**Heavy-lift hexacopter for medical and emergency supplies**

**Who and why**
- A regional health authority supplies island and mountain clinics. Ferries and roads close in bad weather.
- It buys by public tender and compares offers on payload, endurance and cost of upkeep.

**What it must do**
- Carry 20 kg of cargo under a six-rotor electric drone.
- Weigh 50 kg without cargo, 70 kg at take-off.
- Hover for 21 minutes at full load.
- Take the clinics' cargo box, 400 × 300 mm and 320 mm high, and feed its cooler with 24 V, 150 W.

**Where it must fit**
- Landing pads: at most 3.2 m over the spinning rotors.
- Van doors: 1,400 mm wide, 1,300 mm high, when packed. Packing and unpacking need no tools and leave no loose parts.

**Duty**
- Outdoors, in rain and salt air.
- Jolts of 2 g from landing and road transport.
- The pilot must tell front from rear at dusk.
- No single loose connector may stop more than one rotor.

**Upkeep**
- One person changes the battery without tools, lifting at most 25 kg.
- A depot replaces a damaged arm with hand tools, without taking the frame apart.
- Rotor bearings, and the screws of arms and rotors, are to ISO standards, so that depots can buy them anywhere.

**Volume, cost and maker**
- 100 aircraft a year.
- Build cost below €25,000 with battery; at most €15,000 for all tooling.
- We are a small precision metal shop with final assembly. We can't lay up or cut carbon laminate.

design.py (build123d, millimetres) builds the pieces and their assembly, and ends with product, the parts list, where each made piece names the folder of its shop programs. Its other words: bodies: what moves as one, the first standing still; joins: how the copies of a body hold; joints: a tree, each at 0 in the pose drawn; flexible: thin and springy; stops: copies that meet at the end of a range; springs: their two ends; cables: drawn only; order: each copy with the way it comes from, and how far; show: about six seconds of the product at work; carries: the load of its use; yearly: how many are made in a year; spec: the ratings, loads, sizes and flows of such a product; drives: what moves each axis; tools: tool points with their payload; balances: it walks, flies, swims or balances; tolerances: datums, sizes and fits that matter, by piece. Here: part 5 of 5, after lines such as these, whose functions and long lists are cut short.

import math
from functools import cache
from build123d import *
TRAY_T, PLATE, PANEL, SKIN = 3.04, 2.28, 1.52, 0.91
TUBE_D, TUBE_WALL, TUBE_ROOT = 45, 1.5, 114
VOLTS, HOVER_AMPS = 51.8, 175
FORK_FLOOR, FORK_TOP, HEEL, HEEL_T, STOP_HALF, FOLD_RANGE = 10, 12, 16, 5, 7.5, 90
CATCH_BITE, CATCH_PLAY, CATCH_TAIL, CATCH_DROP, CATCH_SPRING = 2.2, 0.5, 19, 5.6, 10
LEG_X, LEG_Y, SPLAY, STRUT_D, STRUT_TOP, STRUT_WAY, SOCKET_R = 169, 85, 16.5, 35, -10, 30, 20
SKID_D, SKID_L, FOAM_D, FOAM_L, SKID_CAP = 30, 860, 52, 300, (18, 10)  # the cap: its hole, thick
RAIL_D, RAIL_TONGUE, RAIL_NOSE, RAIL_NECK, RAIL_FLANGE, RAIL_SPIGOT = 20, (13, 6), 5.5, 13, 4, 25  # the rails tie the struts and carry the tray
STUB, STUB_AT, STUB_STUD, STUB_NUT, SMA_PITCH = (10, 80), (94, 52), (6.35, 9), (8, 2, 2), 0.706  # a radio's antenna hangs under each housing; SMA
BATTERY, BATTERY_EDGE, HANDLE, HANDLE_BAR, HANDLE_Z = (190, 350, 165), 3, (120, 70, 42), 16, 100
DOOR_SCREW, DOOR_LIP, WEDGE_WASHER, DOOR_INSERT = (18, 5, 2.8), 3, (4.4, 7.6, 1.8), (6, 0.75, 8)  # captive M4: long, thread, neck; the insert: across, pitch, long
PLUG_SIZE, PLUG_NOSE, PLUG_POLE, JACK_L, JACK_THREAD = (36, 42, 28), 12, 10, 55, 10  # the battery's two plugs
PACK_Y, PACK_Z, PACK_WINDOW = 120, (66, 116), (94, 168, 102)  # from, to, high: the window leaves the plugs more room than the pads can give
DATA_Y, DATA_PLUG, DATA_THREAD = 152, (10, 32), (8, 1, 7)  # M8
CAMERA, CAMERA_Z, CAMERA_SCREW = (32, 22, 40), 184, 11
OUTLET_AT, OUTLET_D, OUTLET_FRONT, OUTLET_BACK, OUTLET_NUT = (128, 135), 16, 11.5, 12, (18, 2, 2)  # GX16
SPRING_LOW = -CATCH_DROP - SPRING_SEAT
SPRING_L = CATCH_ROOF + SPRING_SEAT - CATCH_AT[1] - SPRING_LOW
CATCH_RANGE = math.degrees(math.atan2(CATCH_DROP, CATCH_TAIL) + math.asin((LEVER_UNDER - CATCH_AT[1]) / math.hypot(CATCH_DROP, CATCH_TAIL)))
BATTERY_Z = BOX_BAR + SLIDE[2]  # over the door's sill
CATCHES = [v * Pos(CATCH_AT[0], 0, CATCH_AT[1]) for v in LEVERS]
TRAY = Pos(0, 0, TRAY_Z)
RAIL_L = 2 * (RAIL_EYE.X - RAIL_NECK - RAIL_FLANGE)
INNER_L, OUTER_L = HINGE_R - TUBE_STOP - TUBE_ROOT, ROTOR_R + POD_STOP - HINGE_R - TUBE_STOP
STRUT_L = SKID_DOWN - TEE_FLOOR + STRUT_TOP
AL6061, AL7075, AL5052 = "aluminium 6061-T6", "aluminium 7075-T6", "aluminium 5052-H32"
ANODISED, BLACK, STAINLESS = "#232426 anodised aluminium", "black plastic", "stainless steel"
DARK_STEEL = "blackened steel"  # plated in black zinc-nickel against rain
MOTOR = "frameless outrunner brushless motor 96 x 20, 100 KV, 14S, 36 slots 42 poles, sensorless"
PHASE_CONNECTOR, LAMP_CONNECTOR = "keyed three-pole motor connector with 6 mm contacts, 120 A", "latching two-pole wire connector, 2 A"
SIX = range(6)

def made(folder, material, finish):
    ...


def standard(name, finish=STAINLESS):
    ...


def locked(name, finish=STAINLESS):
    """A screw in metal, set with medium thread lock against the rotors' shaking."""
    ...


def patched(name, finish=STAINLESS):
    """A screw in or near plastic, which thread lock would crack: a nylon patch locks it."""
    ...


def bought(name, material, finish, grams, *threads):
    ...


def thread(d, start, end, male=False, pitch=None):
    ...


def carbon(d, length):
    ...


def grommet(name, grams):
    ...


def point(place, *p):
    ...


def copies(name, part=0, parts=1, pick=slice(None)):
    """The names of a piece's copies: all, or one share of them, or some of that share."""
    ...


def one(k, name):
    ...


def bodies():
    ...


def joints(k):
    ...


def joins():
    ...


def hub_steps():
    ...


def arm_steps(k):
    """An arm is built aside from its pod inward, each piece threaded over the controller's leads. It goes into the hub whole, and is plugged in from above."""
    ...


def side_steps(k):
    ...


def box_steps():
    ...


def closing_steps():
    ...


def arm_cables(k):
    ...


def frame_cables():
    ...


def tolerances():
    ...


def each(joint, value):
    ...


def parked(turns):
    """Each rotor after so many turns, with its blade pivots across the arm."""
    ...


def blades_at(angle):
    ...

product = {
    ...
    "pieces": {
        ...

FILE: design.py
        "GNSS antenna": bought("GNSS antenna with compass, CAN, 5 V 1 W", "ASA", "#2b2c2f plastic", 60),
        # arms
        "Inner tube": carbon(TUBE_D, INNER_L),
        "Inner hinge half": made("inner_hinge_half", AL7075, ANODISED),
        "Outer hinge half": made("outer_hinge_half", AL7075, ANODISED),
        "Outer tube": carbon(TUBE_D, OUTER_L),
        "Blade band": {**bought("soft EPDM rubber band, 130 round, 8 x 1.5, stretches by 400 %", "rubber EPDM", "black rubber", 1.9), "flexible": True},
        "Lead bung": made("lead_bung", "rubber EPDM", "black rubber"),
        "Hinge locating screw": locked("ISO7380 M4x6"),
        "Hinge pinch screw": locked("ISO4762 M4x16", DARK_STEEL),
        "Fold bush": bought("wrapped composite bush 8 x 10 x 10", "mild steel strip with sintered bronze and PTFE lining", "tin-plated steel", 2.12),
        "Friction washer": bought("friction washer 10.1 x 17 x 1, ground flat to 0.02", "phenolic laminate", "#3a2c22 plastic", 0.21),
        "Fold spring washer": standard("ISO7089 M8", DARK_STEEL),
        "Fold spring": bought("stack of four nested disc springs DIN 2093 A, 16 x 8.2, 4000 N", "stainless spring steel", DARK_STEEL, 4.2),
        "Fold pin": bought("shoulder screw 8 x 40, M6, ISO 7379, 12.9", "alloy steel 12.9", DARK_STEEL, 23, thread(6, (0, 0, -2.6), (0, 0, -11), male=True)),
        "Fold nut washer": standard("ISO7089 M6", DARK_STEEL),
        "Fold nut": standard("ISO7040 M6", DARK_STEEL),
        "Keeper pin": made("keeper_pin", "stainless steel 420", STAINLESS),
        "Keeper screw": locked("ISO4026 M3x4"),
        "Latch rubber": made("latch_rubber", "foam", "black rubber"),
        "Latch lever": made("latch_lever", AL7075, ANODISED),
        "Lever pin": standard("ISO2338 5x28"),
        "Safety catch": made("safety_catch", AL7075, ANODISED),
        "Catch pin": standard("ISO2338 3x20"),
        "Catch spring": made("catch_spring", "stainless steel 304", STAINLESS),
        # pods
        "Pod housing": made("pod_housing", AL6061, ANODISED),
        "Pod cap": made("pod_cap", AL6061, ANODISED),
        "Pod cap screw": locked("ISO4762 M5x16", DARK_STEEL),
        "Pod locating screw": locked("ISO7380 M4x6", DARK_STEEL),
        "Pod cover": made("pod_cover", "PA12", "#2b2c2f plastic"),
        "Pod cover screw": patched("ISO7380 M3x10", DARK_STEEL),
        "Speed controller": bought("potted motor speed controller (ESC) 14S 120 A, sensorless FOC, PWM input, 12 V lamp output", "aluminium", ANODISED, 190),
        "Phase socket": bought(PHASE_CONNECTOR, "PA6", BLACK, 10),
        "Phase plug": bought(PHASE_CONNECTOR, "PA6", BLACK, 10),
        "Lamp socket": bought(LAMP_CONNECTOR, "PA6", "white plastic", 0.4),
        "Lamp plug": bought(LAMP_CONNECTOR, "PA6", "white plastic", 0.4),
        "Controller screw": locked("ISO7380 M3x10", DARK_STEEL),
        "Lamp neck": made("lamp_neck", AL6061, ANODISED),
        "Lamp neck screw": locked("ISO7380 M3x8"),
        "Lamp cross screw": patched("ISO7380 M3x8"),
        "Lamp body": made("lamp_body", AL6061, "plain aluminium"),
        "Lamp board": made("lamp_board", "FR4", "white plastic"),
        "Lamp screw": patched("ISO7380 M3x6"),
        "Lamp lead bush": bought("silicone tube 10 x 7, 20 long", "silicone", "black rubber", 0.9),
        "Green lens": made("lens", "PC", "#7fe3bd plastic"),
        "White lens": made("lens", "PC", "clear"),
        "Red lens": made("lens", "PC", "#c8362c plastic"),
        # rotor drives
        "Stator carrier": made("stator_carrier", AL6061, ANODISED),
        "Rim screw": locked("ISO7380 M3x4", DARK_STEEL),
        "Motor screw": locked("ISO4762 M4x12"),
        "Phase lead bush": bought("silicone tube 16 x 12, 8 long", "silicone", "black rubber", 0.8),
        "Motor stator": bought(MOTOR, "electrical steel and copper", "copper", 560),
        "Bearing outer ring": standard("BEARING 6002"),
        "Bearing inner ring": standard("BEARING 6002"),
        "Bearing spring": {**bought("wave spring washer for a 32 mm bearing, 31.6 x 26.4 x 0.4, 50 N", "spring steel", "bright steel", 0.744), "flexible": True},
        "Outer spacer": made("outer_spacer", AL6061, "plain aluminium"),
        "Inner spacer": made("inner_spacer", AL6061, "plain aluminium"),
        "Rotor shaft": made("rotor_shaft", "stainless steel 420", STAINLESS),
        "Shaft plug": bought("blanking plug for a 9 mm hole", "LDPE", BLACK, 0.2),
        "Shaft washer": made("shaft_washer", AL7075, ANODISED),
        "Shaft screw": locked("ISO7380 M6x16"),
        "Rotor bell": made("rotor_bell", AL6061, ANODISED),
        "Motor magnet ring": bought(MOTOR, "steel and NdFeB magnets", "#232426 paint", 300),
        "Bell cover": made("bell_cover", AL5052, ANODISED),
        "Bell cover screw": locked("ISO10642 M3x8"),
        "Propeller hub": made("propeller_hub", AL7075, ANODISED),
        "Propeller hub screw": locked("ISO4762 M4x16"),
        "Blade sleeve": made("blade_sleeve", "stainless steel 420", STAINLESS),
        "Blade spring": {**bought("disc spring DIN 2093 C, 20 x 10.2 x 0.5, 254 N", "stainless spring steel", STAINLESS, 0.91), "flexible": True},
        "Blade shim": bought("shim ring 10 x 16 x 0.5, stainless, DIN 988", "stainless steel", STAINLESS, 0.48),
        "Blade washer": bought("ptfe washer M10, 10.5 x 20 x 2", "ptfe", BLACK, 1),
        "Propeller blade CCW": bought("folding propeller blade 34.7 x 11 inch, CCW", "carbon-filled nylon", "#55585f plastic", 125),
        "Propeller blade CW": bought("folding propeller blade 34.7 x 11 inch, CW", "carbon-filled nylon", "#55585f plastic", 125),
        "Blade bridge": made("blade_bridge", AL7075, ANODISED),
        "Blade screw": locked("ISO4762 M6x35"),
        # landing gear
        "Leg socket": made("leg_socket", AL6061, ANODISED),
        "Leg socket screw": locked("ISO7380 M5x10"),
        "Leg strut": carbon(STRUT_D, STRUT_L),
        "Strut collar": made("strut_collar", AL6061, ANODISED),
        "Leg pinch screw": locked("ISO4762 M4x16", DARK_STEEL),
        "Skid tee": made("skid_tee", AL6061, ANODISED),
        "Tee screw": locked("ISO7380 M4x6", DARK_STEEL),
        "Skid screw": locked("ISO7380 M4x6", DARK_STEEL),
        "Skid tube": carbon(SKID_D, SKID_L),
        "Skid sleeve": made("skid_sleeve", "foam", "#2e2f31 rubber"),
        "Skid cap": made("skid_cap", "foam", "#2e2f31 rubber"),
        # side housings
        "Housing back": made("housing_back", AL7075, ANODISED),
        "Housing wall": made("housing_wall", AL5052, ANODISED),
        "Housing lid": made("housing_lid", AL5052, ANODISED),
        "Housing cheek": made("housing_cheek", AL5052, ANODISED),
        "Housing bar": made("housing_bar", AL6061, ANODISED),
        "Housing block": made("housing_block", AL6061, ANODISED),
        "Housing screw": locked("ISO7380 M3x8"),
        "Collar screw": locked("ISO7380 M3x8"),
        "Housing grommet": grommet("rubber grommet for a 20 mm hole, 20 x 15, 2.3 mm panel", 2.2),
        "Payload converter": bought("potted DC-DC converter, 14S to 24 V 7 A, current-limited, with input fuse", "aluminium", BLACK, 330),
        "Video link": bought("video transmitter and telemetry radio module 12 V 8 W, with a supply output for its camera and a socket for an outside antenna", "ABS", BLACK, 180),
        "Radio antenna": bought("stub antenna 2.4 GHz with SMA bulkhead stud", "TPE", BLACK, 12, thread(STUB_STUD[0], (0, 0, 0), (0, 0, STUB_STUD[1]), male=True, pitch=SMA_PITCH)),
        "Antenna nut": bought("SMA panel nut 1/4-36, set with thread lock", "stainless steel", STAINLESS, 0.4, thread(STUB_STUD[0], (0, 0, 0), (0, 0, STUB_NUT[2]), pitch=SMA_PITCH)),
        # battery box and tray
        "Box upright": made("box_upright", AL6061, ANODISED),
        "Door post": made("door_post", AL6061, ANODISED),
        "Door insert": bought("solid thread insert M4 in M6 x 0.75, 8 long, set with thread lock", "stainless steel", STAINLESS, 1,
                              thread(4, (0, 0, 0), (0, 0, DOOR_INSERT[2])), thread(DOOR_INSERT[0], (0, 0, DOOR_INSERT[2]), (0, 0, 0), male=True, pitch=DOOR_INSERT[1])),
        "Box bar": made("box_bar", AL6061, ANODISED),
        "Box top screw": locked("ISO10642 M3x20", DARK_STEEL),
        "Box hanging screw": locked("ISO4762 M4x20"),
        "Box side": made("box_side", AL5052, ANODISED),
        "Box front": made("box_front", AL7075, ANODISED),
        "Panel screw": locked("ISO7380 M3x8"),
        "Battery door": made("battery_door", AL5052, ANODISED),
        "Door bar": made("door_bar", AL6061, ANODISED),
        "Door bar screw": locked("ISO7380 M3x8"),
        "Door washer": bought("wedge-lock washer pair M4, 4.4 x 7.6 x 1.8", "stainless steel", STAINLESS, 0.4),
        "Door thumb screw": bought("captive knurled thumb screw M4 x 18 with a thin shank of 2.8 to DIN 7964, head 16 x 10", "stainless steel", STAINLESS, 11,
                                   thread(4, (0, 0, DOOR_SCREW[1] - DOOR_SCREW[0]), (0, 0, -DOOR_SCREW[0]), male=True)),
        "Camera": bought("pilot's camera 12 V 2 W", "ABS", BLACK, 35, *[thread(3, (x, 0, 0), (x, 0, 8)) for x in (CAMERA_SCREW, -CAMERA_SCREW)]),
        "Side clamp": made("side_clamp", "PA12", BLACK),
        "Side clamp screw": standard("ISO7380 M3x35", DARK_STEEL),
        "Side clamp nut": standard("ISO10511 M3"),
        "Unit screw": patched("ISO7380 M3x8"),
        "Tray": made("tray", AL7075, ANODISED),
        "Tray screw": locked("ISO7380 M3x20"),
        "Strap cleat": made("strap_cleat", AL6061, ANODISED),
        "Tray fitting screw": locked("ISO7380 M4x12"),
        "Tray buffer": bought("plain rubber buffer 20 x 15, counterbored for M3, with a steel washer moulded in", "rubber", "black rubber", 5),
        "Buffer screw": locked("ISO7380 M3x12"),
        "Tray stop screw": standard("ISO4762 M4x10", DARK_STEEL),
        "Tray stop nut": standard("ISO10511 M4", DARK_STEEL),
        "Payload outlet": bought("two-pole panel socket GX16 with female contacts, 7 A", "zinc", "chrome", 11, thread(OUTLET_D, (0, 0, 0), (0, 0, -OUTLET_FRONT), male=True, pitch=1)),
        "Outlet nut": bought("panel nut M16 x 1, 18 across flats, set with thread lock", "brass", "chrome", 1.4, thread(OUTLET_D, (0, 0, 0), (0, 0, OUTLET_NUT[2]), pitch=1)),
        "Payload rail": carbon(RAIL_D, RAIL_L),
        "Rail end": made("rail_end", AL6061, ANODISED),
        "Rail clamp": made("rail_clamp", AL6061, ANODISED),
        "Rail pinch screw": locked("ISO4762 M4x16", DARK_STEEL),
        "Rail end screw": locked("ISO4762 M4x25", DARK_STEEL),
        "Battery rail": made("battery_rail", AL6061, ANODISED),
        "Battery rail screw": locked("ISO10642 M3x8"),
        "Battery liner": made("battery_liner", "foam", "black rubber"),
        "Battery pad": made("battery_pad", "foam", "black rubber"),
        "Battery": bought("lithium polymer battery 14S 51.8 V 66 Ah 10C in a hard ABS case with a handle at each end, two strings of 33 Ah, each with its own protection, fuse, thermistor and cell monitor, "
                          "an M8 socket for CAN and a sunk two-pole socket for each string",
                          "lithium polymer cells", "#1c1d20 plastic", 20000,
                          *[thread(4, *[(PLUG_NOSE - BATTERY[0] / 2 + x, PACK_Y, z - BATTERY_Z) for x in (0, JACK_THREAD)]) for z in PACK_Z],
                          thread(DATA_THREAD[0], *[(x - BATTERY[0] / 2, DATA_Y, sum(PACK_Z) / 2 - BATTERY_Z) for x in (0, DATA_THREAD[2] + 2)], pitch=DATA_THREAD[1])),
        "Pack data plug": bought("four-pole M8 plug for CAN, screw-locked", "TPU", BLACK, 8, thread(DATA_THREAD[0], (0, 0, 0), (0, 0, -DATA_THREAD[2]), male=True, pitch=DATA_THREAD[1])),
        "Pack plug": bought("right-angle two-pole anti-spark battery plug, 350 A", "PA6", BLACK, 90),
        "Jack screw": bought("captive knurled jack screw M4 x 55 with nylon patch, head 16 x 10", "stainless steel", STAINLESS, 12, thread(4, (0, 0, 12 - JACK_L), (0, 0, -JACK_L), male=True)),
    },
    "bodies": bodies(),
    "joins": joins(),
    "joints": [j for k in SIX for j in joints(k)],
    "stops": [{"joint": f"fold {k + 1}", "at": angle, "between": [one(k, "Outer hinge half"), one(k, "Inner hinge half")]} for k in SIX for angle in (0, FOLD_RANGE)],
    "springs": [{"copy": one(k, "Catch spring"), "from": [f"catch {k + 1}", point(CATCHES[k], CATCH_SPRING, 0, SPRING_LOW)],
                 "to": [f"lever {k + 1}", point(CATCHES[k], CATCH_SPRING, 0, SPRING_LOW + SPRING_L)]} for k in SIX],
    "drives": [{"joint": f"rotor {k + 1}", "by": [one(k, "Motor stator"), one(k, "Motor magnet ring")], "rated": 4.5, "peak": 10, "speed": 4200 * 6, "brake": False} for k in SIX],
    "tools": [{"on": "Tray-1", "at": point(TRAY, 0, 0, -TRAY_T), "payload_kg": 20}],
    "carries": [{"on": copies("Strap cleat"), "newtons": 200}],
    "balances": True,
    "tolerances": tolerances(),
    "cables": [c for k in SIX for c in arm_cables(k)] + frame_cables(),
    "order": hub_steps() + [s for k in SIX for s in arm_steps(k)] + side_steps(0) + side_steps(1) + box_steps() + closing_steps(),
    "show": [
        {"light": True, "move": parked(3), "seconds": 2.5, "steady": True},
        {"move": {**blades_at(90), **each("catch", round(CATCH_RANGE, 1))}, "seconds": 0.7},
        {"move": each("latch", 90), "seconds": 0.4},
        {"move": each("fold", FOLD_RANGE), "seconds": 1},
        {"move": each("fold", 0), "seconds": 1},
        {"move": each("latch", 0), "seconds": 0.4},
        {"move": {**blades_at(0), **each("catch", 0)}, "seconds": 0.6},
        {"move": each("rotor", 2520), "seconds": 1.5, "steady": True},
    ],
    "spec": {"grams": 50000, "volts": VOLTS, "watts": round(VOLTS * HOVER_AMPS, -2), "run_hours": 0.35, "use": "aircraft, outdoor", "rpm": 2800},
}
